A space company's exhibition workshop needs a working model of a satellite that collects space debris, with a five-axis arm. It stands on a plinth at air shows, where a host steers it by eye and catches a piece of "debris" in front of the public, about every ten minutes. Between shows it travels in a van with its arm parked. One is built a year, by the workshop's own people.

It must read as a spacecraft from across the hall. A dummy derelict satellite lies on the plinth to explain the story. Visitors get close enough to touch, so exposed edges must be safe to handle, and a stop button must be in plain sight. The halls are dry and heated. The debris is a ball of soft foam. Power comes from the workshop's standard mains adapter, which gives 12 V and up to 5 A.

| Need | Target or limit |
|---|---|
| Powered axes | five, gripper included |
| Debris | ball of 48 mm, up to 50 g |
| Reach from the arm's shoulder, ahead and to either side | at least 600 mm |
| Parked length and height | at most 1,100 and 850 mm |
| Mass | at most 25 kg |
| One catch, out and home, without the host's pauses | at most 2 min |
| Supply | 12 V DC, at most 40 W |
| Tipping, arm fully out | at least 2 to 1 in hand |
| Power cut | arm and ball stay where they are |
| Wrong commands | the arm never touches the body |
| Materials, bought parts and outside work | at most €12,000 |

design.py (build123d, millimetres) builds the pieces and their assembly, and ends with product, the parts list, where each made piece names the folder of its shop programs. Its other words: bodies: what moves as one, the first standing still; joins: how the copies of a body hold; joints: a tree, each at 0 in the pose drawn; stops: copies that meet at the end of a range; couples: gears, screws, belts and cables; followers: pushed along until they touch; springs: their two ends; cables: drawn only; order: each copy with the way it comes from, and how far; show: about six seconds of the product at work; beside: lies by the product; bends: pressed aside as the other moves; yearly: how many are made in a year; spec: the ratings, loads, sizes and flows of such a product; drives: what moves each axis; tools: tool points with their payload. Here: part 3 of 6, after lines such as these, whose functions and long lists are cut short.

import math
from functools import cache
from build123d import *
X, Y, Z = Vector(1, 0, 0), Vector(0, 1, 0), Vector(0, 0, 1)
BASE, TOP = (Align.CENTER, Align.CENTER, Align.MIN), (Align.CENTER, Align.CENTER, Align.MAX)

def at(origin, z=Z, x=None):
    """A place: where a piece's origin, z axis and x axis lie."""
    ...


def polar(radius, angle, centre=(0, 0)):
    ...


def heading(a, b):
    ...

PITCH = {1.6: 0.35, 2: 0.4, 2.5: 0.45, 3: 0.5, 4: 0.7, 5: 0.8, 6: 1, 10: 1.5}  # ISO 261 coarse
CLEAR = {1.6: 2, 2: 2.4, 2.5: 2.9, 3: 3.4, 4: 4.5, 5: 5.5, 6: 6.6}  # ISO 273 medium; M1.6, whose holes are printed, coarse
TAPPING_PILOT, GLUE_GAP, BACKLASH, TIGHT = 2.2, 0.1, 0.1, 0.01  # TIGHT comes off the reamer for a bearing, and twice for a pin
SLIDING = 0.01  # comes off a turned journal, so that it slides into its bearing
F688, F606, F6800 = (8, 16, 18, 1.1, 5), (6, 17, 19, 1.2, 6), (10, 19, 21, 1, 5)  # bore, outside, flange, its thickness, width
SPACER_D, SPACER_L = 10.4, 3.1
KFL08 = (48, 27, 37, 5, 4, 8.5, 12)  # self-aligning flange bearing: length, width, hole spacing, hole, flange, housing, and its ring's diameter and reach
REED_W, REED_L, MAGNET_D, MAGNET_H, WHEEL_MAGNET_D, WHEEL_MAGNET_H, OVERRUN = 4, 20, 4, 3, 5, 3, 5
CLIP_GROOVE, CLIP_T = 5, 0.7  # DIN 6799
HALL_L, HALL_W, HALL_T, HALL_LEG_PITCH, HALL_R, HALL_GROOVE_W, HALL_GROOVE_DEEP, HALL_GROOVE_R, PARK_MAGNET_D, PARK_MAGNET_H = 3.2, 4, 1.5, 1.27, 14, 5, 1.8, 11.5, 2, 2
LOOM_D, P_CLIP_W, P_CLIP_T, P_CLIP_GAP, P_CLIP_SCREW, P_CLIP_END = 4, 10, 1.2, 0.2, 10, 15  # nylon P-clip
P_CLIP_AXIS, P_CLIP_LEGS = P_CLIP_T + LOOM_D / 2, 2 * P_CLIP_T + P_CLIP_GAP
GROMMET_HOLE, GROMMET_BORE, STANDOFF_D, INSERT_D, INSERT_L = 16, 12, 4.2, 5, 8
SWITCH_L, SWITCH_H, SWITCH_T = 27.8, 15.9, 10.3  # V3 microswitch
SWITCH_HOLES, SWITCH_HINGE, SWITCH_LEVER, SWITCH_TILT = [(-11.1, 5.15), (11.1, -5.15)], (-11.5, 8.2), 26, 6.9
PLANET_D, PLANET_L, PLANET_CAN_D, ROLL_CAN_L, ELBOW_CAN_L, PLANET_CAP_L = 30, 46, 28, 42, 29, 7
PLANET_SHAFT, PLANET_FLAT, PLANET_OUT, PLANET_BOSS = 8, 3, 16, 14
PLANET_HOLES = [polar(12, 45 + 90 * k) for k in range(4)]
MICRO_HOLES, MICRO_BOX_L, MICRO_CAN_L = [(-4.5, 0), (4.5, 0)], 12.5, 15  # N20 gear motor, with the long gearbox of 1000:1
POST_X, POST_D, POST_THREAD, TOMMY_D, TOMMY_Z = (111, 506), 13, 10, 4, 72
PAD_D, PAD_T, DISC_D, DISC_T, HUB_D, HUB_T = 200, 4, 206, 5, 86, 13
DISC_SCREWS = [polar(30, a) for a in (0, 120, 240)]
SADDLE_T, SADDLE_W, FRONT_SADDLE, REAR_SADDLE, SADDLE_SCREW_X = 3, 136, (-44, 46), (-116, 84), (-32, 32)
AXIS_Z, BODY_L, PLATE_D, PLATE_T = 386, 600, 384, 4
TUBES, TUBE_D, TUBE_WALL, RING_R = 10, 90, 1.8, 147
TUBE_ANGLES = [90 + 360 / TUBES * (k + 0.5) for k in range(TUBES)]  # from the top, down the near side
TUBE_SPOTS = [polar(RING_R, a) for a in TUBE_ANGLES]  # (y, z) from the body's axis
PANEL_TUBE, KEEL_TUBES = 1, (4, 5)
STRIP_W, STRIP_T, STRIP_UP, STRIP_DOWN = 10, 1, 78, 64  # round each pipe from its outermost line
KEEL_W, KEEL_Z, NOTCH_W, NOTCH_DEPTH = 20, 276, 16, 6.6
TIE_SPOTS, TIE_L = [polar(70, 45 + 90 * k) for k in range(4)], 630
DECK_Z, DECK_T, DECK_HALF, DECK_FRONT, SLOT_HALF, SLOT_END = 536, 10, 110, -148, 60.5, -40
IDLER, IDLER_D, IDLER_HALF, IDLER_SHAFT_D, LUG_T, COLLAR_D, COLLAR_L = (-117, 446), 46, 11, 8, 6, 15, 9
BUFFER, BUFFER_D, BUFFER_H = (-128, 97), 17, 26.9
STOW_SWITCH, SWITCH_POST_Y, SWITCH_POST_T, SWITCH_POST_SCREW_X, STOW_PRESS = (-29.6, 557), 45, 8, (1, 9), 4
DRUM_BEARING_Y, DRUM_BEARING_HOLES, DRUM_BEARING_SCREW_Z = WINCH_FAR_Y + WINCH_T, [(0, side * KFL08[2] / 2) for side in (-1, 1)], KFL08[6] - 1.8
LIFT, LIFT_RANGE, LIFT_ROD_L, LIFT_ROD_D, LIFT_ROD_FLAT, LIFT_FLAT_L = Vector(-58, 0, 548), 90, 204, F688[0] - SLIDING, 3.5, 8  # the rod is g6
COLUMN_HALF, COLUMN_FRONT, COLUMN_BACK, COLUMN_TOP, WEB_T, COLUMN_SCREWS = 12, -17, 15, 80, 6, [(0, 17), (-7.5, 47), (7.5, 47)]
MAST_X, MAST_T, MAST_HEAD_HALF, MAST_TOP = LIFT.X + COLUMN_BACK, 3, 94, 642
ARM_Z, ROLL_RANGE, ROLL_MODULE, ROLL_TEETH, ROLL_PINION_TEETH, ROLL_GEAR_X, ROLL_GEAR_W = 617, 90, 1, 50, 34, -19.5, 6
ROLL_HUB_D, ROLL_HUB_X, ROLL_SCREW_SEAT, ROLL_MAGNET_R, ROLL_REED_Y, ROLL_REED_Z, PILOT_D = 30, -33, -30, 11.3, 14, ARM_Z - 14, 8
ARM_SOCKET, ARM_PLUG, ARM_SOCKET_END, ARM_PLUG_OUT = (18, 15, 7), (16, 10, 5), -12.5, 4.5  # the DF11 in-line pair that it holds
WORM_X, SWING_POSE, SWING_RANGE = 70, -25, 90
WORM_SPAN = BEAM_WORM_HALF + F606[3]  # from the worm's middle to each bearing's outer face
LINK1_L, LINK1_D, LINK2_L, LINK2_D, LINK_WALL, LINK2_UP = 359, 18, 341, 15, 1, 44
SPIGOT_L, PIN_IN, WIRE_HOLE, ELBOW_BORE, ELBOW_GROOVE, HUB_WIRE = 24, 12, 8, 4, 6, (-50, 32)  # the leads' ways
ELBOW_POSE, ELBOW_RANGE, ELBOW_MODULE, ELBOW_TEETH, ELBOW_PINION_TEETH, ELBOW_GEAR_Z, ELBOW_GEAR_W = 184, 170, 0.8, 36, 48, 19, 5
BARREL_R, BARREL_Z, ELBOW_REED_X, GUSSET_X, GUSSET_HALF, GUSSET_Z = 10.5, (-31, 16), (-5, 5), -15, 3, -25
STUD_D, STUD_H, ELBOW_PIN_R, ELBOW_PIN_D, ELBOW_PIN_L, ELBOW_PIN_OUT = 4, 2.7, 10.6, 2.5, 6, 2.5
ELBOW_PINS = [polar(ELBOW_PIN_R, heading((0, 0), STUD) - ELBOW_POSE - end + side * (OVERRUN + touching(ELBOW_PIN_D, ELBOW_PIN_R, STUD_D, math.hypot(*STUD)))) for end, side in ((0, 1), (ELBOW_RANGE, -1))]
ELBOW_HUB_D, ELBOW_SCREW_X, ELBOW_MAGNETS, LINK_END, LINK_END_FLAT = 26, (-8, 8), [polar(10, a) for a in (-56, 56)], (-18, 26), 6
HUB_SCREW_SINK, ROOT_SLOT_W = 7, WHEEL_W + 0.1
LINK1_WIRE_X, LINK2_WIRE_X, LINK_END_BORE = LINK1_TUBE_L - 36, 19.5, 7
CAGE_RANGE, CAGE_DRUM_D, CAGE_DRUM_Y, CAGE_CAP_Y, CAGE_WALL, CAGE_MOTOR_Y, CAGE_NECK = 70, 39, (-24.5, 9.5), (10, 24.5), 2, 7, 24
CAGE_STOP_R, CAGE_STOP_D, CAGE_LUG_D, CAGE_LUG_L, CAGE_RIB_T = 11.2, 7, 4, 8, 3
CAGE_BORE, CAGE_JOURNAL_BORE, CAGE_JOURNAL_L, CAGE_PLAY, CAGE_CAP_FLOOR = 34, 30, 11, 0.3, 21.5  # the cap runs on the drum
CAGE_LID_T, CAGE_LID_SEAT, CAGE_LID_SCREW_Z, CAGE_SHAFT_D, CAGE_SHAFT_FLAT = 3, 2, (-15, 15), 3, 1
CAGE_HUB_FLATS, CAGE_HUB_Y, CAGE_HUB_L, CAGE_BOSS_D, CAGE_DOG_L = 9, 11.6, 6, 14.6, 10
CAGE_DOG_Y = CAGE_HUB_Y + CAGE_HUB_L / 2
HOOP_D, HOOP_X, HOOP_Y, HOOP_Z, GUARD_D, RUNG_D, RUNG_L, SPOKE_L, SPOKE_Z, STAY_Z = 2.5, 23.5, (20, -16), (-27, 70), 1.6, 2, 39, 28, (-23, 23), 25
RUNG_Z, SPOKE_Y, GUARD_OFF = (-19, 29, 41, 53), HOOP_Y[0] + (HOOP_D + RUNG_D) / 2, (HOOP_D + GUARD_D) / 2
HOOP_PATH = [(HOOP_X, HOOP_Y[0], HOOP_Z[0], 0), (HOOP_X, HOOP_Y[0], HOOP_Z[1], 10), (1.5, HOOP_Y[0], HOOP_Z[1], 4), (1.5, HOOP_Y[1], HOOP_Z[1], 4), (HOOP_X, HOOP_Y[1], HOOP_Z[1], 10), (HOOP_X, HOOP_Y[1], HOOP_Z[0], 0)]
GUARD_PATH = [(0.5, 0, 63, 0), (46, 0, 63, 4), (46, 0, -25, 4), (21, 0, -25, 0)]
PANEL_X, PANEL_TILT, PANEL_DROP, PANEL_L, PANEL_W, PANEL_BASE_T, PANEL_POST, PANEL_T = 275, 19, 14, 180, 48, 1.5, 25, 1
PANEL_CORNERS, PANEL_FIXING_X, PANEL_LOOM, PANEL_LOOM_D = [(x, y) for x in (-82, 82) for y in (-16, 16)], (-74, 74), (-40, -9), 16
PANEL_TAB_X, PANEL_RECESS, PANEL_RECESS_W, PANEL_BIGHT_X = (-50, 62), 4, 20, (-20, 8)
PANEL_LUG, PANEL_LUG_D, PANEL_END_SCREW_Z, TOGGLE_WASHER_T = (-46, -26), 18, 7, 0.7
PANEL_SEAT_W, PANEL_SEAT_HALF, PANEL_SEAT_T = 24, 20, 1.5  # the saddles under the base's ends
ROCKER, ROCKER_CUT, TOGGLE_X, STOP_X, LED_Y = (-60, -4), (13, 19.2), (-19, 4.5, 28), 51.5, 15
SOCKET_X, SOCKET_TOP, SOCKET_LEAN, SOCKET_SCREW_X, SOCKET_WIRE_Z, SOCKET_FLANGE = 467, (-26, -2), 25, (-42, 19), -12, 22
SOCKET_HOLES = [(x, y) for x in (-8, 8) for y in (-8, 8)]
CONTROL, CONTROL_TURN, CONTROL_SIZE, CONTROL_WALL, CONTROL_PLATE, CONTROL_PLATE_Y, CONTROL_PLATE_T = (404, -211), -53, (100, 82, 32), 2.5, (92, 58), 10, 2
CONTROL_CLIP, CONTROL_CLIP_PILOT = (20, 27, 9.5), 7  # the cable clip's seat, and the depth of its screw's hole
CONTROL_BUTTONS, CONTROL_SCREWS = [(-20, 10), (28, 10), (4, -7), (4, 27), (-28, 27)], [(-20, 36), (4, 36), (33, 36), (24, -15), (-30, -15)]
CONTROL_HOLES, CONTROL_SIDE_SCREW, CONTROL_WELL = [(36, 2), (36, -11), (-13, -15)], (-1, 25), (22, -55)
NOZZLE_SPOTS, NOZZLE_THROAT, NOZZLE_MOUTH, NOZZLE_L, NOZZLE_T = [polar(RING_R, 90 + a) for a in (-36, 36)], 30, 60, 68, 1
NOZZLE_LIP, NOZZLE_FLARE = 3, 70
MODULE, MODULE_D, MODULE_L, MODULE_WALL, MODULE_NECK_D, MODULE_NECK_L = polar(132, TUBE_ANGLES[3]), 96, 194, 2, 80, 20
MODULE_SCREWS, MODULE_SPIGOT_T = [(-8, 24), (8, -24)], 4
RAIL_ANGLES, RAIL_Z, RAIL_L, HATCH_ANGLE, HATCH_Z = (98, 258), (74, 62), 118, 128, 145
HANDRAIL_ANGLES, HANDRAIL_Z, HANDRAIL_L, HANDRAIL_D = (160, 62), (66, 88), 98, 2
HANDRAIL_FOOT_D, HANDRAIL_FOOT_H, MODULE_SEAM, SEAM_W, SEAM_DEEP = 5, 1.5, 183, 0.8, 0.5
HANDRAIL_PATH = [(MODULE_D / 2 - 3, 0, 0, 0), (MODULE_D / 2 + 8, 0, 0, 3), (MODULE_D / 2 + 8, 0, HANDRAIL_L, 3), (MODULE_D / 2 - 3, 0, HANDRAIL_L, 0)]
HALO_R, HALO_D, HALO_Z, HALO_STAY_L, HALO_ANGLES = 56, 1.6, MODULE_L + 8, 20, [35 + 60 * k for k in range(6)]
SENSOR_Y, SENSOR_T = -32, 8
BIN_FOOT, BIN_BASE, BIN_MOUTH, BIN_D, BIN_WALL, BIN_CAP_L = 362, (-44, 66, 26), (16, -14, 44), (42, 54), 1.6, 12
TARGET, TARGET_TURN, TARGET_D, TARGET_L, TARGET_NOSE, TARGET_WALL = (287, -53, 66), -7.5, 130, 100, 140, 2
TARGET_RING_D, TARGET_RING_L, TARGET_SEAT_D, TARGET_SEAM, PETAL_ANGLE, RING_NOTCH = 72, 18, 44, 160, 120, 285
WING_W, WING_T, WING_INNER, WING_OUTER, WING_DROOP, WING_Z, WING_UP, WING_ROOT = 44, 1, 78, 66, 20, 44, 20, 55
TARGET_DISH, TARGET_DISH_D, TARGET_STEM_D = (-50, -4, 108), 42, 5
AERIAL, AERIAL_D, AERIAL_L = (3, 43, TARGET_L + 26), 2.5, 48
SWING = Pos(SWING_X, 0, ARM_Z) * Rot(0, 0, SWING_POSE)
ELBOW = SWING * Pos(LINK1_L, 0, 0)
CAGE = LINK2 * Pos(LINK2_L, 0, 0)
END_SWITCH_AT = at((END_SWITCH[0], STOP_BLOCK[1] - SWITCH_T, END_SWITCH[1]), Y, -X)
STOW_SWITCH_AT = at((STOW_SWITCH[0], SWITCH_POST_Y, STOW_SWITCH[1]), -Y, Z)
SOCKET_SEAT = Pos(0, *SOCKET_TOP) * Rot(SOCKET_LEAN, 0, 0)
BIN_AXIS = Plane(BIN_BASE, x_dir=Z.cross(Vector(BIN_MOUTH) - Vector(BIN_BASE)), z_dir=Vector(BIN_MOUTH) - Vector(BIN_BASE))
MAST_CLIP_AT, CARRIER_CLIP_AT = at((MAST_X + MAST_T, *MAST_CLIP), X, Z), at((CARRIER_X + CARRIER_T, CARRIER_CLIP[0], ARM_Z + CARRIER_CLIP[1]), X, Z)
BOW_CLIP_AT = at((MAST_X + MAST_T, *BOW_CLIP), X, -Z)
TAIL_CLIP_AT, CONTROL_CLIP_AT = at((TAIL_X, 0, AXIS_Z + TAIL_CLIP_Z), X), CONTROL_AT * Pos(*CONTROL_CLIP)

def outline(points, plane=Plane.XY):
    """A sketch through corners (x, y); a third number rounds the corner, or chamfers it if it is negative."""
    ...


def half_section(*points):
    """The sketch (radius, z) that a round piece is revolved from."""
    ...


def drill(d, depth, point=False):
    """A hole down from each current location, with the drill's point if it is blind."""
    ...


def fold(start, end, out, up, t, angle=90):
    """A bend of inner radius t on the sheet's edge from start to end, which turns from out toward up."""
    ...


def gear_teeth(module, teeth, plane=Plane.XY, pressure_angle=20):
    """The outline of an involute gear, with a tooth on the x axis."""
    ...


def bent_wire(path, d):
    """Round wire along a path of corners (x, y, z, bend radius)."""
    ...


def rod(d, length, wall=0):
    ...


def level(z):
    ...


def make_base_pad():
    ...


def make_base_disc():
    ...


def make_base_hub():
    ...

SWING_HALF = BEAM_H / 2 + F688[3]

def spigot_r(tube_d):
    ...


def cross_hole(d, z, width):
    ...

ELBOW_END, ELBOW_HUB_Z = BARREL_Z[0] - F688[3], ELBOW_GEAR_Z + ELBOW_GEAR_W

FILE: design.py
def make_elbow_gear():
    """Gear and shaft in one, with a pilot for the hub. The cage's lead runs through it."""
    shaft, shoulder, bore, groove, pilot = (F688[0] - SLIDING) / 2, BARREL_Z[1] + F688[3], ELBOW_BORE / 2, ELBOW_GROOVE / 2, PILOT_D / 2 - 0.02
    with BuildPart() as gear:
        clip = [(bore, ELBOW_END - 2.2), (shaft, ELBOW_END - 2.2, -0.4), (shaft, ELBOW_END - CLIP_T - 0.05), (groove, ELBOW_END - CLIP_T - 0.05), (groove, ELBOW_END), (shaft, ELBOW_END)]
        revolve(half_section(*clip, (shaft, shoulder), (SPACER_D / 2, shoulder), (SPACER_D / 2, ELBOW_HUB_Z), (pilot, ELBOW_HUB_Z), (pilot, ELBOW_HUB_Z + 3, -0.4), (bore, ELBOW_HUB_Z + 3)), Axis.Z)
        extrude(gear_teeth(ELBOW_MODULE, ELBOW_TEETH, level(ELBOW_GEAR_Z)), ELBOW_GEAR_W)
        for d, spots in ((ELBOW_BORE, [(0, 0)]), (3, [(x, 0) for x in ELBOW_SCREW_X]), (ELBOW_PIN_D - 2 * TIGHT, ELBOW_PINS)):
            with Locations(*[(*spot, ELBOW_HUB_Z) for spot in spots]):
                drill(d, ELBOW_GEAR_W)
        with Locations(*[at((*spot, ELBOW_GEAR_Z), -Z) for spot in ELBOW_MAGNETS]):
            drill(MAGNET_D + GLUE_GAP, MAGNET_H)
    return gear.part


def make_elbow_hub():
    height = LINK2_UP - LINK_END_FLAT - ELBOW_HUB_Z
    with BuildPart() as hub:
        revolve(half_section((PILOT_D / 2, 0, -0.3), (ELBOW_HUB_D / 2, 0, -0.4), (ELBOW_HUB_D / 2, height, -0.4), (PILOT_D / 2, height)), Axis.Z)
        with Locations(*[(x, 0) for x in ELBOW_SCREW_X]):
            Hole(CLEAR[3] / 2)
        with Locations(Rot(0, 0, HUB_WIRE[0]) * at((ELBOW_HUB_D / 2, 0, HUB_WIRE[1] - ELBOW_HUB_Z), X)):
            drill(6, ELBOW_HUB_D / 2)
    return hub.part


def make_link_end():
    r, spigot, (start, end) = LINK2_D / 2, spigot_r(LINK2_D), LINK_END
    with BuildPart() as fitting:
        revolve(half_section((0, start), (r, start, -1.5), (r, end), (spigot, end), (spigot, end + SPIGOT_L, -0.6), (0, end + SPIGOT_L)), Axis.Z)
        with Locations((-LINK_END_FLAT - r, 0, ELBOW_HUB_D / 2 + 1)):
            Box(LINK2_D, LINK2_D, 2 * ELBOW_HUB_D, align=TOP, mode=Mode.SUBTRACT)
        with Locations(*[at((r, 0, z), X) for z in ELBOW_SCREW_X]):
            drill(CLEAR[3], LINK2_D)
            drill(6, HUB_SCREW_SINK)
        with Locations((0, 0, end + SPIGOT_L)):
            drill(LINK_END_BORE, end + SPIGOT_L - LINK2_WIRE_X + WIRE_HOLE / 2 + 0.5, point=True)
        with Locations(at((0, r, LINK2_WIRE_X), Y)):
            drill(WIRE_HOLE - 2, r)  # the cage's lead goes in close to the elbow's axis, inside the pinion's sweep
        cross_hole(2, end + PIN_IN, LINK2_D)
    return fitting.part


# ---- Cage


def spoke_ears(y):
    """They stand flush with an end face, out of the ball's way."""
    with Locations((0, y, 0)):
        Box(5, 2 * (CAGE_CAP_Y[1] - SPOKE_Y), 2 * SPOKE_Z[1] + 5)
    with Locations(*[at((2.5, y, z), X) for z in SPOKE_Z]):
        drill(RUNG_D + 2 * GLUE_GAP, 5)


def make_cage_drum():
    r, (back, front) = CAGE_DRUM_D / 2, CAGE_DRUM_Y
    with BuildPart() as drum:
        with Locations(at((0, back, 0), Y)):
            Cylinder(r, front - back, align=BASE)
        spoke_ears(-SPOKE_Y)
        with Locations(at((CAGE_STOP_R, front, 0), Y)):
            Cylinder(CAGE_LUG_D / 2, CAGE_LUG_L, align=BASE)  # it carries the buffer, between the cap's ribs
        bore, journal, end = CAGE_JOURNAL_BORE / 2, (CAGE_BORE - CAGE_PLAY) / 2, front + CAGE_JOURNAL_L
        revolve(outline([(bore, front), (journal, front), (journal, end, -0.5), (bore, end)]), Axis.Y)
        with Locations(at((-r, CAGE_DOG_Y, 0), -X)):
            drill(4, r - bore + 1)  # the set screw goes in here
        with Locations(at((0, 0, 0), -X)):
            Cylinder(LINK2_D / 2, CAGE_NECK, align=BASE)
            Cylinder(spigot_r(LINK2_D) - 0.05, CAGE_NECK + SPIGOT_L, align=BASE)
            Cylinder(3.8, CAGE_NECK + SPIGOT_L, align=BASE, mode=Mode.SUBTRACT)
        with Locations(at((0, CAGE_MOTOR_Y, 0), Y)):
            drill(CAGE_DRUM_D - 2 * CAGE_WALL, CAGE_MOTOR_Y - back)
        with Locations(*[at((0, back, z), -Y) for z in CAGE_LID_SCREW_Z]):
            Cylinder(3.2, CAGE_MOTOR_Y - back, align=TOP)
            drill(1.7, 7)
        for d, spots in ((4.2, [(0, 0)]), (CLEAR[1.6], MICRO_HOLES)):
            with Locations(*[at((x, front, z), Y) for x, z in spots]):
                drill(d, front - CAGE_MOTOR_Y)
        with Locations((-CAGE_NECK - PIN_IN, 0, LINK2_D / 2)):
            drill(CLEAR[2], LINK2_D)
    return drum.part


def make_cage_lid():
    r, recess = CAGE_DRUM_D / 2, 10
    with BuildPart() as lid:
        revolve(half_section((0, CAGE_LID_T), (r, CAGE_LID_T, -0.8), (r, 0), (recess, 0), (recess, 1.5), (0, 1.5)), Axis.Z)
        with Locations(*[(0, z, CAGE_LID_T) for z in CAGE_LID_SCREW_Z]):
            drill(CLEAR[2], CAGE_LID_T)
            drill(4.6, CAGE_LID_T - CAGE_LID_SEAT)
    return lid.part


def hexagon(flats, plane=Plane.XY):
    """With a flat toward x."""
    with BuildSketch(plane) as sketch:
        RegularPolygon(flats / 2, 6, major_radius=False, rotation=30)
    return sketch.sketch


def make_cage_hub():
    """It floats in the cap, so that the motor's shaft carries only torque. The tail of its set screw keeps the cap on."""
    with BuildPart() as hub:
        extrude(hexagon(CAGE_HUB_FLATS), CAGE_HUB_L)
        Hole(CAGE_SHAFT_D / 2 + TIGHT)  # the N20's shaft
        with Locations(at((CAGE_HUB_FLATS / 2, 0, CAGE_HUB_L / 2), X)):
            drill(3, CAGE_HUB_FLATS / 2)
    return hub.part


def make_cage_cap():
    r, (back, front), bore, floor = CAGE_DRUM_D / 2, CAGE_CAP_Y, CAGE_BORE / 2, CAGE_CAP_FLOOR
    with BuildPart() as cap:
        revolve(outline([(0, back), (r, back), (r, front, -0.5), (0, front)]), Axis.Y)
        spoke_ears(SPOKE_Y)
        revolve(outline([(5.5, front), (5.5, front - 1), (r - 1.5, front - 1), (r - 1.5, front)]), Axis.Y, mode=Mode.SUBTRACT)
        revolve(outline([(0, back), (bore + 0.5, back), (bore, back + 0.5), (bore, floor), (CAGE_BOSS_D / 2, floor), (CAGE_BOSS_D / 2, CAGE_HUB_Y), (0, CAGE_HUB_Y)]), Axis.Y, mode=Mode.SUBTRACT)
        with Locations(*[Rot(0, -turn, 0) * at((CAGE_STOP_R + 1.5, CAGE_HUB_Y, side * (CAGE_STOP_D + CAGE_RIB_T) / 2), Y) for turn, side in ((0, -1), (CAGE_RANGE, 1))]):
            Box(CAGE_STOP_R, CAGE_RIB_T, floor - CAGE_HUB_Y, align=(Align.MAX, Align.CENTER, Align.MIN))  # the stops, shut and open
        with Locations((0, CAGE_HUB_Y, 0)):
            Box(CAGE_SHAFT_FLAT + CAGE_DOG_L, floor - CAGE_HUB_Y, 7, align=(Align.MAX, Align.MIN, Align.CENTER))
        with Locations(at((-r, CAGE_DOG_Y, 0), -X)):
            drill(CLEAR[3], r)
        extrude(hexagon(CAGE_HUB_FLATS + CAGE_PLAY, Plane((0, CAGE_HUB_Y, 0), x_dir=X, z_dir=Y)), CAGE_HUB_L + CAGE_PLAY, mode=Mode.SUBTRACT)
    return cap.part


@cache
def make_hoop():
    return bent_wire(HOOP_PATH, HOOP_D)


@cache
def make_guard():
    return bent_wire(GUARD_PATH, GUARD_D)


@cache
def make_rung():
    return rod(RUNG_D, RUNG_L)


@cache
def make_spoke():
    return rod(RUNG_D, SPOKE_L)


# ---- Panel, socket, hand control


@cache
def make_panel_seat():
    """A saddle between the panel's base and its pipe; it reaches under both rows of standoffs. Drawn with the panel's axes."""
    axis = Pos(0, PANEL_DROP, -TUBE_D / 2 - PANEL_SEAT_T)
    with BuildPart() as seat:
        Box(PANEL_SEAT_W, 2 * PANEL_SEAT_HALF, TUBE_D / 4 + 3, align=TOP)
        with Locations(axis * at((0, 0, 0), X)):
            Cylinder(TUBE_D / 2, PANEL_SEAT_W, mode=Mode.SUBTRACT)
        with Locations(axis * Rot(TUBE_ANGLES[PANEL_TUBE] + STRIP_DOWN - 180 + PANEL_TILT, 0, 0) * Pos(0, 0, TUBE_D / 2)):
            Box(PANEL_SEAT_W, STRIP_W + 2, 2 * STRIP_T + 1, mode=Mode.SUBTRACT)  # clears the strip
        with Locations((0, PANEL_DROP, 0)):
            drill(CLEAR[3], 2 * PANEL_SEAT_T)
    return seat.part


PANEL_WALL_X = PANEL_L / 2 - PANEL_RECESS - 0.5
PANEL_END_SCREWS_AT = [at(out * PANEL_WALL_X + Z * PANEL_END_SCREW_Z, out) for out in (X, -X)]


def make_panel_base():
    """A wall at each end stands up into the cover's recess."""
    t, end, half = PANEL_BASE_T, PANEL_L / 2 - 2.5, PANEL_RECESS_W / 2 - 0.5
    root = PANEL_WALL_X - 2 * t
    with BuildPart() as base:
        with BuildSketch():
            RectangleRounded(2 * end, PANEL_W - 5, 2)
            with Locations(*[(x, PANEL_W / 2) for x in PANEL_TAB_X]):
                RectangleRounded(28, 10, 2)  # tabs
            with Locations((PANEL_LUG[0], PANEL_LUG[1] + PANEL_LUG_D / 2)):
                SlotOverall(2 * PANEL_LUG_D, PANEL_LUG_D, rotation=90)
            with Locations(*[(x, PANEL_W / 2 + 1.5) for x in PANEL_TAB_X]):
                SlotOverall(8, 2.5, mode=Mode.SUBTRACT)
            with Locations((-end, 0), (end, 0)):
                Rectangle(2 * (end - root), 2 * half, mode=Mode.SUBTRACT)
            with GridLocations(2 * end, 2 * half + t, 2, 2):
                Rectangle(2 * (end - root + t), t, mode=Mode.SUBTRACT)  # bend reliefs
            for d, spots in ((STANDOFF_D, PANEL_CORNERS), (CLEAR[3], [(x, PANEL_DROP) for x in PANEL_FIXING_X]), (PANEL_LOOM_D + 2, [PANEL_LOOM])):
                with Locations(*spots):
                    Circle(d / 2, mode=Mode.SUBTRACT)
        extrude(amount=t)
        for out in (X, -X):
            along = Z.cross(out) * half
            fold(out * root - along, out * root + along, out, Z, t)
            extrude(outline([(-half, 2 * t), (half, 2 * t), (half, PANEL_POST, 1), (-half, PANEL_POST, 1)], Plane(out * (root + t), x_dir=along, z_dir=out)), t)
        with Locations(*PANEL_END_SCREWS_AT):
            drill(3, t)
    return base.part

def make_panel_cover():
    """Its face lies at z = 0."""
    t, depth, recess = PANEL_T, PANEL_POST + PANEL_T - PANEL_BASE_T - 0.5, PANEL_RECESS_W / 2
    a, b = PANEL_L / 2 - 2 * t, PANEL_W / 2 - 2 * t
    with BuildPart() as cover:
        with BuildSketch():
            Rectangle(2 * a, 2 * b)
            with GridLocations(2 * a, 2 * b, 2, 2):
                Rectangle(2 * t, 2 * t, mode=Mode.SUBTRACT)  # corner reliefs
            with GridLocations(PANEL_L, 0, 2, 1):
                Rectangle(2 * PANEL_RECESS, PANEL_RECESS_W, mode=Mode.SUBTRACT)
            with Locations(ROCKER):
                Rectangle(*ROCKER_CUT, mode=Mode.SUBTRACT)
            holes = ((6.2, [(x, 0) for x in TOGGLE_X]), (7.2, [(STOP_X, 0)]), (5.1, [(ROCKER[0], LED_Y)]), (3.1, [(x, LED_Y) for x in TOGGLE_X]), (CLEAR[3], PANEL_CORNERS))
            for d, spots in holes:
                with Locations(*spots):
                    Circle(d / 2, mode=Mode.SUBTRACT)
        extrude(amount=-t)
        ends = [(out, a, *span) for out in (X, -X) for span in ((t - b, -recess), (recess, b - t))]
        for out, reach, start, end in (*ends, (Y, b, t - a, a - t), (-Y, b, t - a, a - t)):
            along = Z.cross(out)
            fold(out * reach + along * start, out * reach + along * end, out, -Z, t)
            wall = Plane(out * (reach + t), x_dir=along, z_dir=out)
            extrude(outline([(start, -2 * t), (end, -2 * t), (end, -depth, 1.5), (start, -depth, 1.5)], wall), t)
        with Locations((sum(PANEL_BIGHT_X) / 2, -PANEL_W / 2, -depth)):
            Box(PANEL_BIGHT_X[1] - PANEL_BIGHT_X[0] + 8, 4 * t, 12, mode=Mode.SUBTRACT)  # the wires' bight hangs out here
    return cover.part


def make_socket_bracket():
    """Drawn about the pipe's outermost line, with the model's axes."""
    corner = lambda y, z: tuple((SOCKET_SEAT * Pos(0, y, z)).position)[1:]
    with BuildPart() as bracket:
        extrude(outline([(-48, -17, 2), (25, -17, 2), (25, 10, 2), (-36, 10, 2), (-48, 4, 2)], Plane.XZ.offset(-6)), 9)
        extrude(outline([(-2, 9), corner(13, 0), corner(-13, 0), corner(-13, -24), (-2, -17)], Plane.YZ), 13, both=True)
        extrude(outline([(-13, -2), (-13, -18), (-36, -2)], level(-8)), 8)  # gusset
        with Locations(at((0, TUBE_D / 2, 0), X)):
            Cylinder(TUBE_D / 2, 2 * TUBE_D, mode=Mode.SUBTRACT)
        with Locations((0, 6, -18)):
            Box(2 * TUBE_D, 8, 5, mode=Mode.SUBTRACT)  # clears the strip
        with Locations(SOCKET_SEAT):
            drill(13, 17)
        with Locations(*[SOCKET_SEAT * Pos(*spot) for spot in SOCKET_HOLES]):
            drill(1.7, 7)
        with Locations(at((0, 8, SOCKET_WIRE_Z), Y)):
            drill(9, 30)
        with Locations(*[at((x, -3, 0), -Y) for x in SOCKET_SCREW_X]):
            drill(CLEAR[3], 9)
    return bracket.part


def make_control_box():
    (length, width, height), wall = CONTROL_SIZE, CONTROL_WALL
    with BuildPart() as box:
        with BuildSketch():
            RectangleRounded(length, width, 4)
        extrude(amount=height)
        with BuildSketch():
            with Locations((CONTROL_WELL[0], CONTROL_WELL[1] + 10)):
                SlotOverall(50, 30, rotation=90)
        extrude(amount=height - 8)
        with Locations((*CONTROL_WELL, height - 8)):
            drill(20, 6)  # a spare socket's well
            with Locations((-4, 0, -1), (4, 0, -1)):
                Cylinder(3.2, 5, align=TOP)  # its contacts
                drill(3.6, 5)
        with Locations((0, 0, wall)):
            Box(length - 2 * wall, width - 2 * wall, height - 2 * wall, align=BASE, mode=Mode.SUBTRACT)
        with Locations((0, CONTROL_PLATE_Y, height)):
            Box(CONTROL_PLATE[0] - 4, CONTROL_PLATE[1] - 4, wall, align=TOP, mode=Mode.SUBTRACT)
        with Locations(*[(*spot, height) for spot in CONTROL_SCREWS]):
            Box(6, 6, height - 1, align=TOP)
            drill(1.7, 7)
        with Locations(at((length / 2, *CONTROL_SIDE_SCREW), X)):
            Cylinder(3.5, 11, align=TOP)
            drill(2.3, 10.2)
        with Locations(*[(x, -30, height) for x in (12, 30, 38)]):
            drill(3, wall)  # vents
        x, y, z = CONTROL_CLIP
        with Locations((x + 5, y, 0)):
            Box(2 * P_CLIP_SCREW, P_CLIP_W, z, align=BASE)
        with Locations((x + P_CLIP_SCREW, y, z)):
            drill(2.3, CONTROL_CLIP_PILOT)
        with Locations(at((x, width / 2, z + P_CLIP_AXIS), Y)):
            drill(LOOM_D + 0.5, wall)
    return box.part


def make_control_plate():
    with BuildPart() as plate:
        with BuildSketch():
            with Locations((0, CONTROL_PLATE_Y)):
                RectangleRounded(*CONTROL_PLATE, 3)
            for d, spots in ((7.2, CONTROL_BUTTONS), (CLEAR[2], CONTROL_SCREWS), (3, CONTROL_HOLES)):
                with Locations(*spots):
                    Circle(d / 2, mode=Mode.SUBTRACT)
        extrude(amount=CONTROL_PLATE_T)
    return plate.part


# ---- Tail


@cache
def make_nozzle():
    throat, mouth, t = NOZZLE_THROAT / 2, NOZZLE_MOUTH / 2, NOZZLE_T
    lean = heading((throat, 0), (mouth, NOZZLE_L))
    lip = polar(NOZZLE_LIP, 90 - NOZZLE_FLARE, (mouth, NOZZLE_L))
    within = lambda corner, before, after: polar(t / math.cos(math.radians(after - before) / 2), (before + after) / 2 + 90, corner)
    outside = [(CLEAR[3] / 2, 0), (throat, 0, 4 * t), (mouth, NOZZLE_L, 2 * t), lip]
    inside = [polar(t, 180 - NOZZLE_FLARE, lip), (*within((mouth, NOZZLE_L), lean, 90 - NOZZLE_FLARE), 3 * t), (*within((throat, 0), 0, lean), 3 * t), (CLEAR[3] / 2, t)]
    with BuildPart() as nozzle:
        revolve(half_section(*outside, *inside), Axis.Z)  # the rim's bead is an open lip
    return nozzle.part


def make_module_spigot():
    r = MODULE_D / 2 - MODULE_WALL - GLUE_GAP
    with BuildPart() as spigot:
        revolve(half_section((10, 0), (r, 0), (r, 14, -0.8), (r - 2, 14), (r - 2, MODULE_SPIGOT_T), (10, MODULE_SPIGOT_T)), Axis.Z)
        with Locations(*[(*spot, MODULE_SPIGOT_T) for spot in MODULE_SCREWS]):
            drill(CLEAR[4], MODULE_SPIGOT_T)
    return spigot.part


def make_module():
    r, neck, w, end = MODULE_D / 2, MODULE_NECK_D / 2, MODULE_WALL, MODULE_L + MODULE_NECK_L
    with BuildPart() as module:
        outside = [(r, 0), (r, MODULE_L, 3), (neck, MODULE_L + 3), (neck, end - 5), (neck + 3, end - 5), (neck + 3, end, 1), (neck - 8, end), (neck - 12, end - 4), (0, end - 4)]
        inside = [(0, end - 4 - w), (neck - w, end - 4 - w), (neck - w, MODULE_L), (r - w, MODULE_L - 3), (r - w, 0)]
        revolve(half_section(*outside, *inside), Axis.Z)
        for angle, z, size in ((222, 140, (3, 26)), (230, 140, (3, 26)), (238, 126, (12, 14))):
            with Locations(Rot(0, 0, angle) * Pos(r + 1.5, 0, z)):
                Box(5, *size)  # a bracket
        with Locations(Rot(0, 0, MODULE_SEAM) * Pos(r, 0, 0)):
            Box(2 * SEAM_DEEP, SEAM_W, MODULE_L, align=BASE, mode=Mode.SUBTRACT)
        with Locations(*[Rot(0, 0, a) * at((r + HANDRAIL_FOOT_H, 0, z + along), X) for a, z in zip(HANDRAIL_ANGLES, HANDRAIL_Z) for along in (0, HANDRAIL_L)]):
            Cylinder(HANDRAIL_FOOT_D / 2, HANDRAIL_FOOT_H + 1, align=TOP)
            drill(HANDRAIL_D + 2 * GLUE_GAP, HANDRAIL_FOOT_H + 4)
        with Locations(*[Rot(0, 0, a) * at((neck, 0, HALO_Z), X) for a in HALO_ANGLES]):
            drill(HALO_D + 2 * GLUE_GAP, 4)
    return module.part


@cache
def make_module_rail():
    """Equipment boxes on a rail; x points away from the module's axis."""
    r = MODULE_D / 2
    with BuildPart() as rail:
        for start, length, width, height in ((0, RAIL_L, 16, 3), (0, 50, 30, 6), (8, 14, 18, 11), (28, 10, 22, 10), (52, 14, 20, 9), (84, 22, 22, 5), (104, 14, 12, 8), (108, 5, 5, 20)):
            with Locations((r - 4, 0, start)):
                Box(height + 4, width, length, align=(Align.MIN, Align.CENTER, Align.MIN))
        with Locations((r + 11, 0, 15), (r + 5, 0, 95)):
            Box(4, 10, 8, mode=Mode.SUBTRACT)
        with Locations((r + 6, 0, 42), (r + 9, 0, 59)):
            Box(4, 14, 3, mode=Mode.SUBTRACT)  # slots
        Cylinder(r, RAIL_L, align=BASE, mode=Mode.SUBTRACT)
    return rail.part


def make_module_hatch():
    r = MODULE_D / 2
    with BuildPart() as hatch:
        for width, length, start, end in ((22, 24, -3, 1), (16, 18, 1, 5), (19, 22, 5, 7)):  # flange, neck and lid
            with BuildSketch(Plane.YZ.offset(r + start)):
                RectangleRounded(width, length, 3)
            extrude(amount=end - start)
        chamfer(hatch.faces().sort_by(Axis.X)[-1].edges(), 0.6)
        Cylinder(r, 24, mode=Mode.SUBTRACT)
    return hatch.part


@cache
def make_handrail():
    return bent_wire(HANDRAIL_PATH, HANDRAIL_D)


def make_halo():
    with BuildPart() as halo:
        Torus(HALO_R, HALO_D / 2)
    return halo.part


@cache
def make_halo_stay():
    return rod(HALO_D, HALO_STAY_L)


def make_tail_sensor():
    """Drawn about the tail plate's inner face at the body's axis, with the model's axes; its foot straddles the rim."""
    near = Plane.XZ.offset(-SENSOR_Y - SENSOR_T / 2)
    with BuildPart() as sensor:
        extrude(outline([(-6, 180), (10, 180), (10, 197), (4, 200), (14, 208, 2), (10, 214, 2), (-6, 205, 3), (-42, 226, 3), (-50, 220, 3), (-38, 202, 6), (-6, 195)], near), SENSOR_T)
        with Locations(at((PLATE_T / 2, 0, 0), X)):
            Cylinder(PLATE_D / 2, PLATE_T + 2 * GLUE_GAP, mode=Mode.SUBTRACT)
        with Locations(at((-12, TUBE_SPOTS[0][0], TUBE_SPOTS[0][1]), X)):
            Cylinder(TUBE_D / 2 + 1, 24, mode=Mode.SUBTRACT)
        with Locations(at((-28, SENSOR_Y - SENSOR_T / 2 - 2, 209), -Y)):
            Cylinder(7, 3, align=TOP)
            drill(9, 4)  # its eye
        with Locations((-44, SENSOR_Y, 222), (10, SENSOR_Y, 209)):
            Cylinder(2.5, 9, align=BASE)
    return sensor.part


def make_bin():
    """Drawn about the top of the pipe that it stands on, with the model's axes."""
    length, (base, mouth) = (Vector(BIN_MOUTH) - Vector(BIN_BASE)).length, (d / 2 for d in BIN_D)
    with BuildPart() as can:
        with Locations((-8, 0, -3)):
            Box(30, 18, 32, align=BASE)
        with Locations(at((0, 0, -TUBE_D / 2), X)):
            Cylinder(TUBE_D / 2, TUBE_D, mode=Mode.SUBTRACT)
        with Locations(BIN_AXIS):
            Cone(base, mouth, length, align=BASE)
            Cone(base - BIN_WALL, mouth - BIN_WALL, length, align=BASE, mode=Mode.SUBTRACT)
        with Locations(BIN_AXIS.location * Pos(0, mouth - 2, length - 26) * Rot(-18, 0, 0)):
            Box(26, 2, 20, align=BASE)  # a flap over the mouth
    return can.part


def make_bin_cap():
    r = BIN_D[0] / 2
    inner = r - BIN_WALL - GLUE_GAP
    with BuildPart() as cap:
        revolve(half_section((0, -BIN_CAP_L), (r - 2, -BIN_CAP_L, 3), (r, 0), (inner, 0), (inner, 4), (inner - 1.6, 4), (inner - 3, 2 - BIN_CAP_L), (0, 2 - BIN_CAP_L)), Axis.Z)
    return cap.part


# ---- Target; z is its axis and y points up


def make_target_shell():
    r, front, w, length, seat, ring = TARGET_D / 2, TARGET_D / 2 - 5, TARGET_WALL, TARGET_L, TARGET_SEAT_D / 2, TARGET_RING_D / 2
    with BuildPart() as shell:
        outside = [(0, 0), (r, 0, 2), (front, length), (front, length + 3, 1), (52, length + 5), (52, length + 14), (48, length + 16), (48, length + 30, 2), (ring, TARGET_NOSE), (seat, TARGET_NOSE)]
        inside = [(seat, TARGET_NOSE - 4), (ring - 1, TARGET_NOSE - 4), (48 - w, length + 29), (48 - w, length + 3), (front - w, length), (r - w, w), (0, w)]
        revolve(half_section(*outside, *inside), Axis.Z)
        for start in (66, 85.5):
            revolve(half_section((r - 2, 26), (r + 2, 26), (front + 3, length - 2), (front - 1, length - 2)).rotate(Axis.Z, start), Axis.Z, 18.5)  # the hatch's two leaves
        with Locations(*[(x, -TARGET[2], 6) for x in (-20, 20)]):
            Box(5, 10.5, length - 12, align=(Align.CENTER, Align.MIN, Align.MIN))  # skids
        revolve(half_section((0, w), (r - w, w), (front - w, length), (0, length)), Axis.Z, mode=Mode.SUBTRACT)
        with Locations(Rot(0, 0, TARGET_SEAM) * Pos(ring, 0, TARGET_NOSE) * Rot(0, -heading((ring, TARGET_NOSE), (48, length + 30)), 0)):
            Box(20, SEAM_W, 2 * SEAM_DEEP, align=(Align.MIN, Align.CENTER, Align.CENTER), mode=Mode.SUBTRACT)
        foot, eye = Vector(0, 50, length + 8), Vector(AERIAL) + Y * (AERIAL_L - 4)
        with Locations(Plane(foot, z_dir=eye - foot)):
            Cone(2.6, 1.2, (eye - foot).length, align=BASE)  # the aerial's stay
        with Locations(at(eye, Y)):
            Cylinder(2.6, 5)
        with Locations(at(AERIAL, Y)):
            Cylinder(2.6, 7, align=BASE)
            Cylinder(AERIAL_D / 2 + GLUE_GAP, AERIAL_L, align=BASE, mode=Mode.SUBTRACT)
        for side in (-1, 1):
            with Locations((side * (WING_ROOT + 5), WING_UP + WING_T / 2, WING_Z)):
                Box(12, 5, WING_W + 4)
            with Locations((side * (WING_ROOT + 10), WING_UP + WING_T / 2, WING_Z)):
                Box(20, WING_T + 2 * GLUE_GAP, WING_W + 2 * GLUE_GAP, mode=Mode.SUBTRACT)
        with Locations(at(TARGET_DISH, -X) * Pos(0, 0, 4)):
            Cylinder(4.5, 7, align=TOP)
            drill(TARGET_STEM_D + 2 * GLUE_GAP, 6)
    return shell.part


def make_target_ring():
    r, seat, top = TARGET_RING_D / 2, TARGET_SEAT_D / 2 - GLUE_GAP, TARGET_RING_L
    with BuildPart() as ring:
        revolve(half_section((0, -4), (seat, -4, -0.5), (seat, 0), (r - 3, 0), (r, top - 3), (r, top), (r - 3, top), (r - 7, 5), (20, 5), (20, top - 2), (18, top - 2), (12, 0), (0, -2)), Axis.Z)
        with PolarLocations(15, 2, PETAL_ANGLE):
            Box(8, 9, top - 3, align=BASE)  # guide petals
        with Locations(Rot(0, 0, RING_NOTCH) * Pos(r - 5, 0, top)):
            Box(6, 8, 6, align=TOP, mode=Mode.SUBTRACT)
    return ring.part


@cache
def make_wing():
    t, half = WING_T, WING_W / 2
    with BuildPart() as wing:
        Box(WING_INNER, WING_W, t, align=(Align.MIN, Align.CENTER, Align.MIN))
        fold((WING_INNER, -half, t), (WING_INNER, half, t), X, -Z, t, WING_DROOP)
        outer = Pos(WING_INNER, 0, -t) * Rot(0, WING_DROOP, 0) * Pos(0, 0, t)
        extrude(outline([(0, -half), (WING_OUTER, -half, 2), (WING_OUTER, half, 2), (0, half)], Plane(outer)), t)
        with Locations(outer * Pos(WING_OUTER / 2, 0, 0), (WING_INNER - WING_OUTER / 2, 0, 0)):
            Box(1.2, WING_W - 6, t, align=BASE, mode=Mode.SUBTRACT)  # gaps between the panels
    return wing.part


def make_target_dish():
    r, stem = TARGET_DISH_D / 2, TARGET_STEM_D / 2
    with BuildPart() as dish:
        revolve(half_section((0, -2), (stem, -2), (stem, 18), (r / 2, 20, 20), (r, 26), (r, 27.5), (r / 2, 21.8, 18), (2.2, 20.2), (1.2, 30), (0, 30)), Axis.Z)
    return dish.part


def make_aerial():
    return rod(AERIAL_D, AERIAL_L)


# ---- Bought parts

KEY = {1.6: 1.5, 2: 1.5, 2.5: 2, 3: 2.5, 4: 3, 5: 4, 6: 5}


def screw(d, length, head, key, tip=None):
    """head: its outline (r, z) from the shank to the axis; key: a hexagon socket across flats, or 0 for a cross recess."""
    top, tip = head[-1][1], tip or 0.12 * d
    with BuildPart() as part:
        revolve(half_section((0, -length), (d / 2 - min(tip, 0.4 * d), -length), (d / 2, tip - length), *head), Axis.Z)
        with BuildSketch(level(top)):
            if key:
                RegularPolygon(key / 2, 6, major_radius=False)
            else:
                Rectangle(0.9 * d, 0.2 * d)
                Rectangle(0.2 * d, 0.9 * d)
        extrude(amount=-0.38 * d, mode=Mode.SUBTRACT)
    return part.part


@cache
def make_cap_screw(d, length):  # ISO 4762
    r = {1.6: 3, 2: 3.8, 2.5: 4.5, 3: 5.5, 4: 7, 5: 8.5, 6: 10}[d] / 2
    return screw(d, length, [(d / 2, 0), (r, 0), (r, d, -0.1 * d), (0, d)], KEY[d])


@cache
def make_pan_screw(d, length):  # ISO 7045; 2.2 and 2.9 are tapping screws
    across, high = {2.2: (4.2, 1.8), 2.9: (5.5, 2.4), 3: (5.6, 2.4), 4: (8, 3.1), 5: (9.5, 3.7)}[d]
    return screw(d, length, [(d / 2, 0), (across / 2, 0), (across / 2, high, 0.55 * high), (0, high)], 0, None if d in PITCH else 0.8 * d)


@cache
def make_slotted_screw(d, length):  # ISO 1580
    across, high, slot = 1.9 * d, 0.6 * d, 0.24 * d
    with BuildPart() as part:
        revolve(half_section((0, -length), (d / 2, -length, -0.12 * d), (d / 2, 0), (across / 2, 0), (across / 2, high, high / 2), (0, high)), Axis.Z)
        with Locations((0, 0, high)):
            Box(across, slot, slot, align=TOP, mode=Mode.SUBTRACT)
    return part.part


@cache
def make_button_screw(d, length):  # ISO 7380
    across, high = {3: (5.7, 1.65), 4: (7.6, 2.2), 5: (9.5, 2.75)}[d]
    return screw(d, length, [(d / 2, 0), (across / 2, 0), (across / 2, 0.15 * high), (0.4 * across, 0.6 * high), (0.26 * across, high), (0, high)], KEY[d] - 0.5 - 0.5 * (d > 4))


@cache
def make_sunk_screw(d, length):  # ISO 10642
    return screw(d, length, [(d / 2, -0.62 * d), (1.12 * d, 0), (0, 0)], KEY[d] - 0.5 - 0.5 * (d > 4))


@cache
def make_set_screw(d, length):  # ISO 4026
    return screw(d, length, [(d / 2, 0), (0, 0)], d / 2)


@cache
def make_ring(bore, d, height):  # washers, standoffs
    return rod(d, height, (d - bore) / 2)


@cache
def make_insert():  # heat-set, M4
    with BuildPart() as insert:
        Cylinder(INSERT_D / 2, INSERT_L, align=TOP)
        Hole(2)
    return insert.part


@cache
def make_pin(d, length):  # dowels, spring pins, magnets
    with BuildPart() as pin:
        Cylinder(d / 2, length, align=BASE)
        chamfer(pin.edges().filter_by(GeomType.CIRCLE), min(0.1 * d, 0.1 * length))
    return pin.part


@cache
def make_tie_rod():
    with BuildPart() as bar:
        Cylinder(3, TIE_L, align=TOP)
    return bar.part


@cache
def make_nut(d, flats, height):
    with BuildPart() as nut:
        with BuildSketch():
            RegularPolygon(flats / 2, 6, major_radius=False)
            Circle(d / 2, mode=Mode.SUBTRACT)
        extrude(amount=height)
    return nut.part


@cache
def make_clip(groove, outside):  # DIN 6799
    with BuildPart() as clip:
        with BuildSketch():
            Circle(outside / 2)
            Circle(groove / 2, mode=Mode.SUBTRACT)
            Polygon((0, -0.4 * groove), (outside, -0.6 * groove), (outside, 0.6 * groove), (0, 0.4 * groove), align=None, mode=Mode.SUBTRACT)
        extrude(amount=CLIP_T)
    return clip.part


@cache
def make_inner_ring(size):
    bore, outside, width = size[0] / 2, (2 * size[0] + size[1]) / 6, size[4]
    with BuildPart() as ring:
        revolve(half_section((bore, 0, -0.2), (outside, 0), (outside, width), (bore, width, -0.2)), Axis.Z)
    return ring.part


@cache
def make_outer_ring(size):
    """With its shields; the flange lies on z = 0."""
    bore, outside, flange, t, width = size
    shield, land = (2 * bore + outside) / 6 + 0.1, outside / 2 - 1.2
    with BuildPart() as ring:
        revolve(half_section((shield, 0.3), (land, 0.3), (land, 0), (flange / 2, 0), (flange / 2, t), (outside / 2, t), (outside / 2, width, -0.2), (land, width), (land, width - 0.3), (shield, width - 0.3)), Axis.Z)
    return ring.part


def make_flange_housing():  # KFL08
    length, width, spacing, hole, flange, high, ring = KFL08
    ear = (length - spacing) / 2
    slope = math.asin((width - 2 * ear) / spacing)
    side, tip = width / 2 / math.cos(slope), width / 2 / math.sin(slope)
    with BuildPart() as housing:
        extrude(outline([(side, 0, width / 2), (0, tip, ear), (-side, 0, width / 2), (0, -tip, ear)]), flange)
        Cylinder(width / 2 - 1, high, align=BASE)
        Hole(ring / 2 + 0.1)
        with Locations(*DRUM_BEARING_HOLES):
            Hole(hole / 2)
    return housing.part


def make_flange_ring():  # KFL08
    ring = KFL08[6]
    with BuildPart() as inner:
        revolve(half_section((F688[0] / 2, 0.5, -0.3), (ring / 2, 0.5), (ring / 2, ring), (F688[0] / 2, ring)), Axis.Z)
        with Locations(at((ring / 2, 0, DRUM_BEARING_SCREW_Z), X)):
            drill(3, ring / 2)
    return inner.part


@cache
def make_motor_shaft(d, flat, out, inside):
    with BuildPart() as shaft:
        with Locations((0, 0, out)):
            Cylinder(d / 2 - 0.01, out + inside, align=TOP)
        chamfer(shaft.edges().group_by(Axis.Z)[-1], 0.05 * d)
        with Locations((flat + d / 2, 0, out)):
            Box(d, d, min(out - 1.5, 12), align=TOP, mode=Mode.SUBTRACT)
    return shaft.part


@cache
def make_planet_gearbox():
    with BuildPart() as box:
        revolve(half_section((0, -PLANET_L), (PLANET_D / 2, -PLANET_L, -0.4), (PLANET_D / 2, 0, -0.4), (PLANET_BOSS / 2, 0), (PLANET_BOSS / 2, 2), (PLANET_SHAFT / 2 + 0.05, 2), (PLANET_SHAFT / 2 + 0.05, -5), (0, -5)), Axis.Z)
        with Locations(*PLANET_HOLES):
            drill(3, 6)
    return box.part


@cache
def make_planet_can(length, band=0):
    with BuildPart() as can:
        with Locations((0, 0, -PLANET_L)):
            Cylinder(PLANET_CAN_D / 2, length, align=TOP)
        if band:
            with Locations((0, 0, -PLANET_L - length)):
                Cylinder(PLANET_CAN_D / 2 + 0.7, band, align=BASE)  # flux ring
    return can.part


@cache
def make_planet_end(can, tags=True):
    """With solder tags on its face, or shut, with its leads coming out of a nose at the side."""
    start, r = -PLANET_L - can, PLANET_CAN_D / 2
    with BuildPart() as end:
        revolve(half_section((0, start), (r, start), (r, start - 2), (r - 1.5, start - 2), (r - 1.5, start - PLANET_CAP_L, 2), (0, start - PLANET_CAP_L)), Axis.Z)
        if tags:
            with Locations((-7, 0, start - PLANET_CAP_L), (7, 0, start - PLANET_CAP_L)):
                Box(0.5, 2.5, 3, align=TOP)
        else:
            with Locations((1.5 - r, 0, start)):
                Box(5, 5, 3.5, align=TOP)
    return end.part


def worm_motor_box(size, holes):
    length, width, height, end, _, _, shaft, _, _, bush, thread, deep = size
    with BuildPart() as box:
        with BuildSketch():
            with Locations((end - length / 2, 0)):
                RectangleRounded(length, width, 3)
        extrude(amount=-height)
        Cylinder(bush / 2, 0.8, align=BASE)
        Hole(shaft / 2 + 0.05)
        with Locations(*holes):
            drill(thread, deep)
    return box.part


def worm_motor_can(size):
    length, _, height, end, d, can = size[:6]
    with BuildPart() as motor:
        with Locations(at((end - length, 0, -height / 2), -X)):
            Cylinder(d / 2, can, align=BASE)
            Cylinder(0.2 * d, can + 2.4, align=BASE)
            with Locations((-0.33 * d, 0, can), (0.33 * d, 0, can)):
                Box(0.5, 2.8, 8, align=BASE)  # tags
    return motor.part


def make_micro_motor():
    with BuildPart() as motor:
        Box(12, 10, MICRO_BOX_L, align=TOP)
        with BuildSketch(level(-MICRO_BOX_L)):
            Circle(6)
            Rectangle(13, 10, mode=Mode.INTERSECT)
        extrude(amount=-MICRO_CAN_L)
        Cylinder(2, 0.8, align=BASE)
        with Locations((0, 0, 0.8)):
            drill(3.06, 4.8)
        with Locations(*MICRO_HOLES):
            drill(1.6, 2)
        with Locations(*[(x, 0, -MICRO_BOX_L - MICRO_CAN_L) for x in (-4, 4)]):
            Box(0.4, 1.8, 3, align=TOP)  # terminals
    return motor.part


@cache
def make_switch_body():
    mid = SWITCH_T / 2
    with BuildPart() as body:
        with BuildSketch():
            RectangleRounded(SWITCH_L, SWITCH_H, 1)
            with Locations(*SWITCH_HOLES):
                Circle(1.55, mode=Mode.SUBTRACT)
        extrude(amount=SWITCH_T)
        with Locations(*[(*SWITCH_HINGE, z) for z in (1.2, SWITCH_T - 1.2)]):
            Box(3, 2, 2.4)  # ears for the lever's pin
        with Locations((*SWITCH_HINGE, mid)):
            Cylinder(0.8, SWITCH_T - 2, mode=Mode.SUBTRACT)
        with Locations(at((6.3, SWITCH_H / 2, mid), Y)):
            drill(4, 6)
        with Locations((-9, -SWITCH_H / 2 - 3.5, mid)):
            Box(0.5, 9, 4.8)  # common
        with Locations(*[(SWITCH_L / 2 + 3.5, y, mid) for y in (4.5, -1.5)]):
            Box(9, 0.5, 4.8)  # normally closed, normally open
    return body.part


@cache
def make_switch_lever():
    """Drawn about its pin, free."""
    with BuildPart() as lever:
        Cylinder(0.7, SWITCH_T - 2.2)
        with Locations(Rot(0, 0, SWITCH_TILT) * Pos(SWITCH_LEVER / 2, 0.65, 0)):
            Box(SWITCH_LEVER, 0.5, 4.4)
        with Locations(at((6.3 - SWITCH_HINGE[0], 2.65, 0), Y)):
            Cylinder(1.5, 4, align=TOP)  # plunger
    return lever.part


@cache
def make_reed(length=REED_L, width=REED_W):
    with BuildPart() as reed:
        Box(length, width, width, align=BASE)
    return reed.part


@cache
def make_hall_switch():  # flat TO-92
    with BuildPart() as hall:
        Box(HALL_L, HALL_W, HALL_T, align=BASE)
        chamfer(hall.edges().filter_by(Axis.X).group_by(Axis.Z)[-1], 0.6)
        with Locations(*[(HALL_L / 2, k * HALL_LEG_PITCH, HALL_T / 2) for k in (-1, 0, 1)]):
            Box(2, 0.4, 0.4)  # its legs, cut short
    return hall.part


@cache
def make_grommet():
    r, hole, bore = GROMMET_HOLE / 2 + 2, GROMMET_HOLE / 2, GROMMET_BORE / 2
    with BuildPart() as grommet:
        revolve(half_section((bore, 2), (r, 2, 1), (r, 0), (hole, 0), (hole, -PLATE_T), (hole + 0.9, -PLATE_T), (hole, -PLATE_T - 2), (bore, -PLATE_T - 2)), Axis.Z)
    return grommet.part


def make_buffer():
    with BuildPart() as buffer:
        revolve(half_section((0, -8), (2, -8), (2, 0), (BUFFER_D / 2, 0), (BUFFER_D / 2, BUFFER_H, 3), (0, BUFFER_H)), Axis.Z)
    return buffer.part


def make_arm_socket():
    """Its mouth lies at y = 0."""
    with BuildPart() as socket:
        Box(*ARM_SOCKET, align=(Align.CENTER, Align.MIN, Align.CENTER))
        Box(ARM_PLUG[0], ARM_PLUG[1] - ARM_PLUG_OUT, ARM_PLUG[2], align=(Align.CENTER, Align.MIN, Align.CENTER), mode=Mode.SUBTRACT)
    return socket.part


def make_arm_plug():
    """Its wires leave at y = 0."""
    with BuildPart() as plug:
        Box(*ARM_PLUG, align=(Align.CENTER, Align.MIN, Align.CENTER))
        with BuildSketch(Plane.XZ):
            with GridLocations(2, 2, 7, 2):
                Rectangle(1.4, 1.4)
        extrude(amount=-1, mode=Mode.SUBTRACT)
    return plug.part


def make_cable_tie():
    with BuildPart() as tie:
        add(make_ring(PLANET_CAN_D, PLANET_CAN_D + 2, 2.5))
        with Locations((PLANET_CAN_D / 2 + 2.2, 0, -0.8)):
            Box(4, 4, 4.1, align=BASE)
    return tie.part


def make_lead_tie():
    with BuildPart() as tie:
        with BuildSketch(Plane.YZ):
            RectangleRounded(7, 10, 1)
            Rectangle(5, 8, mode=Mode.SUBTRACT)
        extrude(amount=1.25, both=True)
        with Locations((0, 0, -4)):
            Box(4, 4, 4, align=TOP)
    return tie.part


@cache
def make_p_clip():
    """The cable runs along y, and the screw stands at +x."""
    r, t = P_CLIP_AXIS, P_CLIP_T
    with BuildPart() as clip:
        with BuildSketch(Plane.XZ):
            with Locations((0, r)):
                Circle(r)
            Rectangle(P_CLIP_END, P_CLIP_LEGS, align=Align.MIN)
            with Locations((0, r)):
                Circle(LOOM_D / 2, mode=Mode.SUBTRACT)
            with Locations((0, t)):
                Rectangle(P_CLIP_END, P_CLIP_GAP, align=Align.MIN, mode=Mode.SUBTRACT)
        extrude(amount=P_CLIP_W / 2, both=True)
        fillet(clip.edges().filter_by(Axis.Z).group_by(Axis.X)[-1], 0.4 * P_CLIP_W)
        with Locations((P_CLIP_SCREW, 0, 0)):
            Hole(2.2)
    return clip.part


def make_rocker():
    with BuildPart() as rocker:
        Box(21, 15, 2, align=BASE)
        Box(19, 12.7, 11, align=TOP)
        extrude(outline([(-8.3, 2), (8.3, 2), (8.3, 5), (0, 3), (-8.3, 3)], Plane.XZ), 5, both=True)
        with Locations((-3.5, 0, -11), (3.5, 0, -11)):
            Box(0.8, 4.8, 6, align=TOP)
    return rocker.part


@cache
def make_toggle():
    with BuildPart() as toggle:
        with Locations((0, 0, -PANEL_T)):
            Box(13.2, 12.2, 9.7, align=TOP)
        revolve(half_section((0, -PANEL_T), (3, -PANEL_T), (3, 5, -0.4), (1.1, 5), (1.5, 15.5, 1.2), (0, 15.5)), Axis.Z)
        with Locations(*[(x, y, -PANEL_T - 9.7) for x in (-4.7, 0, 4.7) for y in (-2.4, 2.4)]):
            Box(0.8, 2, 4.2, align=TOP)
    return toggle.part


@cache
def make_button(panel):
    with BuildPart() as button:
        revolve(half_section((0, -panel - 10), (4.75, -panel - 10), (4.75, -panel), (3.5, -panel), (3.5, 3), (2.2, 3), (2.2, 8, 1.5), (0, 8)), Axis.Z)
        with Locations(*[(x, 0, -panel - 10) for x in (-2.7, 0, 2.7)]):
            Box(0.6, 2, 5, align=TOP)
    return button.part


@cache
def make_led(d):
    top = {3: 5.2, 5: 8.6}[d]
    with BuildPart() as led:
        revolve(half_section((0, 0), (d / 2 + 0.4, 0), (d / 2 + 0.4, 1), (d / 2, 1), (d / 2, top, d / 2 - 0.15), (0, top)), Axis.Z)
        with Locations((-1.25, 0, 0), (1.25, 0, 0)):
            Box(0.5, 0.5, 4, align=TOP)
    return led.part


def make_socket():
    with BuildPart() as socket:
        with BuildSketch():
            RectangleRounded(SOCKET_FLANGE, SOCKET_FLANGE, 3)
            with Locations(*SOCKET_HOLES):
                Circle(1.2, mode=Mode.SUBTRACT)
        extrude(amount=1.5)
        Cylinder(6, 8, align=BASE)
        Cylinder(6, 4, align=TOP)
        with Locations((-2.5, 0, -4), (2.5, 0, -4)):
            Cylinder(0.8, 3, align=TOP)
    return socket.part


BOOT_Z, BOOT_R, BOOT_TURN, LEAD_D = 34, 8, 140, 9


def make_supply_plug():
    with BuildPart() as plug:
        revolve(half_section((0, 8), (6, 8), (6, 4), (8, 4, -0.5), (8, 12, -0.5), (6.5, 12), (6.5, BOOT_Z - 2), (5, BOOT_Z), (0, BOOT_Z)), Axis.Z)
    return plug.part


def make_supply_boot():
    with BuildPart() as boot:
        with BuildSketch(level(BOOT_Z)):
            Circle(LEAD_D / 2 + 0.3)
        revolve(axis=Axis((0, -BOOT_R, BOOT_Z), X), revolution_arc=BOOT_TURN)
    return boot.part


def make_line_socket():
    with BuildPart() as socket:
        revolve(half_section((0, 0), (6, 0), (9, 10), (9, 42, -1), (3, 42), (3, 32), (0, 32)), Axis.Z)
    return socket.part


if __name__ == "__main__":
    keel_z, under_deck, saddle_z = KEEL_Z + KEEL_W / 2, DECK_Z - DECK_T, AXIS_Z + TUBE_SPOTS[KEEL_TUBES[0]][1] - TUBE_D / 2 - SADDLE_T
    along = lambda x, way=X: at((x, 0, 0), way, Z)  # a link's piece, from x on
    across = lambda x, length: Pos(x, 0, -length / 2)  # a pin through a link
    idler = lambda y: at((IDLER[0], y, IDLER[1]), Y if y > 0 else -Y)
    lift = lambda y: at((LIFT.X, y, LIFT.Z), Y if y > 0 else -Y)
    behind_mast = lambda y, z: at((MAST_X + MAST_T, y, z), X)
    lift_bearings = [lift(side * (COLUMN_HALF + SPACER_L)) for side in (-1, 1)]
    idler_bearings = [idler(side * (IDLER_HALF + F688[3])) * Rot(180, 0, 0) for side in (-1, 1)]
    roll_bearings = [at((LIFT.X + COLUMN_FRONT - F6800[3], 0, ARM_Z), X), at((MAST_X + F6800[3], 0, ARM_Z), -X)]
    worm_bearings = [at((WORM_X, -WORM_SPAN, ARM_Z), Y), at((WORM_X, WORM_SPAN, ARM_Z), -Y)]
    swing_bearings = [SWING * Pos(0, 0, -SWING_HALF), SWING * at((0, 0, SWING_HALF), -Z)]
    elbow_bearings = [ELBOW * Pos(0, 0, ELBOW_END), ELBOW * at((0, 0, BARREL_Z[1] + F688[3]), -Z)]
    collars = [idler(side * (IDLER_HALF + F688[3])) for side in (-1, 1)]
    levers = [place * Pos(*SWITCH_HINGE, SWITCH_T / 2) * Rot(0, 0, -pressed) for place, pressed in ((END_SWITCH_AT, 0), (STOW_SWITCH_AT, STOW_PRESS))]
    elbow_gear = ELBOW * Rot(0, 0, ELBOW_POSE)
    cage_motor = CAGE * at((0, CAGE_MOTOR_Y, 0), Y)
    clips = [MAST_CLIP_AT, CARRIER_CLIP_AT, TAIL_CLIP_AT, CONTROL_CLIP_AT, BOW_CLIP_AT]
    washer3, washer4, washer5, washer6 = make_ring(3.2, 7, 0.5), make_ring(4.3, 9, 0.8), make_ring(5.3, 10, 1), make_ring(6.4, 12, 1.6)

    assembly = Compound(children=[
        *[Pos(x, 0, 0) * make_base_pad() for x in POST_X],  # Base pad
        *[Pos(x, 0, PAD_T) * make_base_disc() for x in POST_X],  # Base disc
        *[Pos(x, 0, PAD_T + DISC_T) * make_base_hub() for x in POST_X],  # Base hub

        *[at((post + x, y, PAD_T), -Z) * make_sunk_screw(5, 12) for post in POST_X for x, y in DISC_SCREWS],  # Disc screw
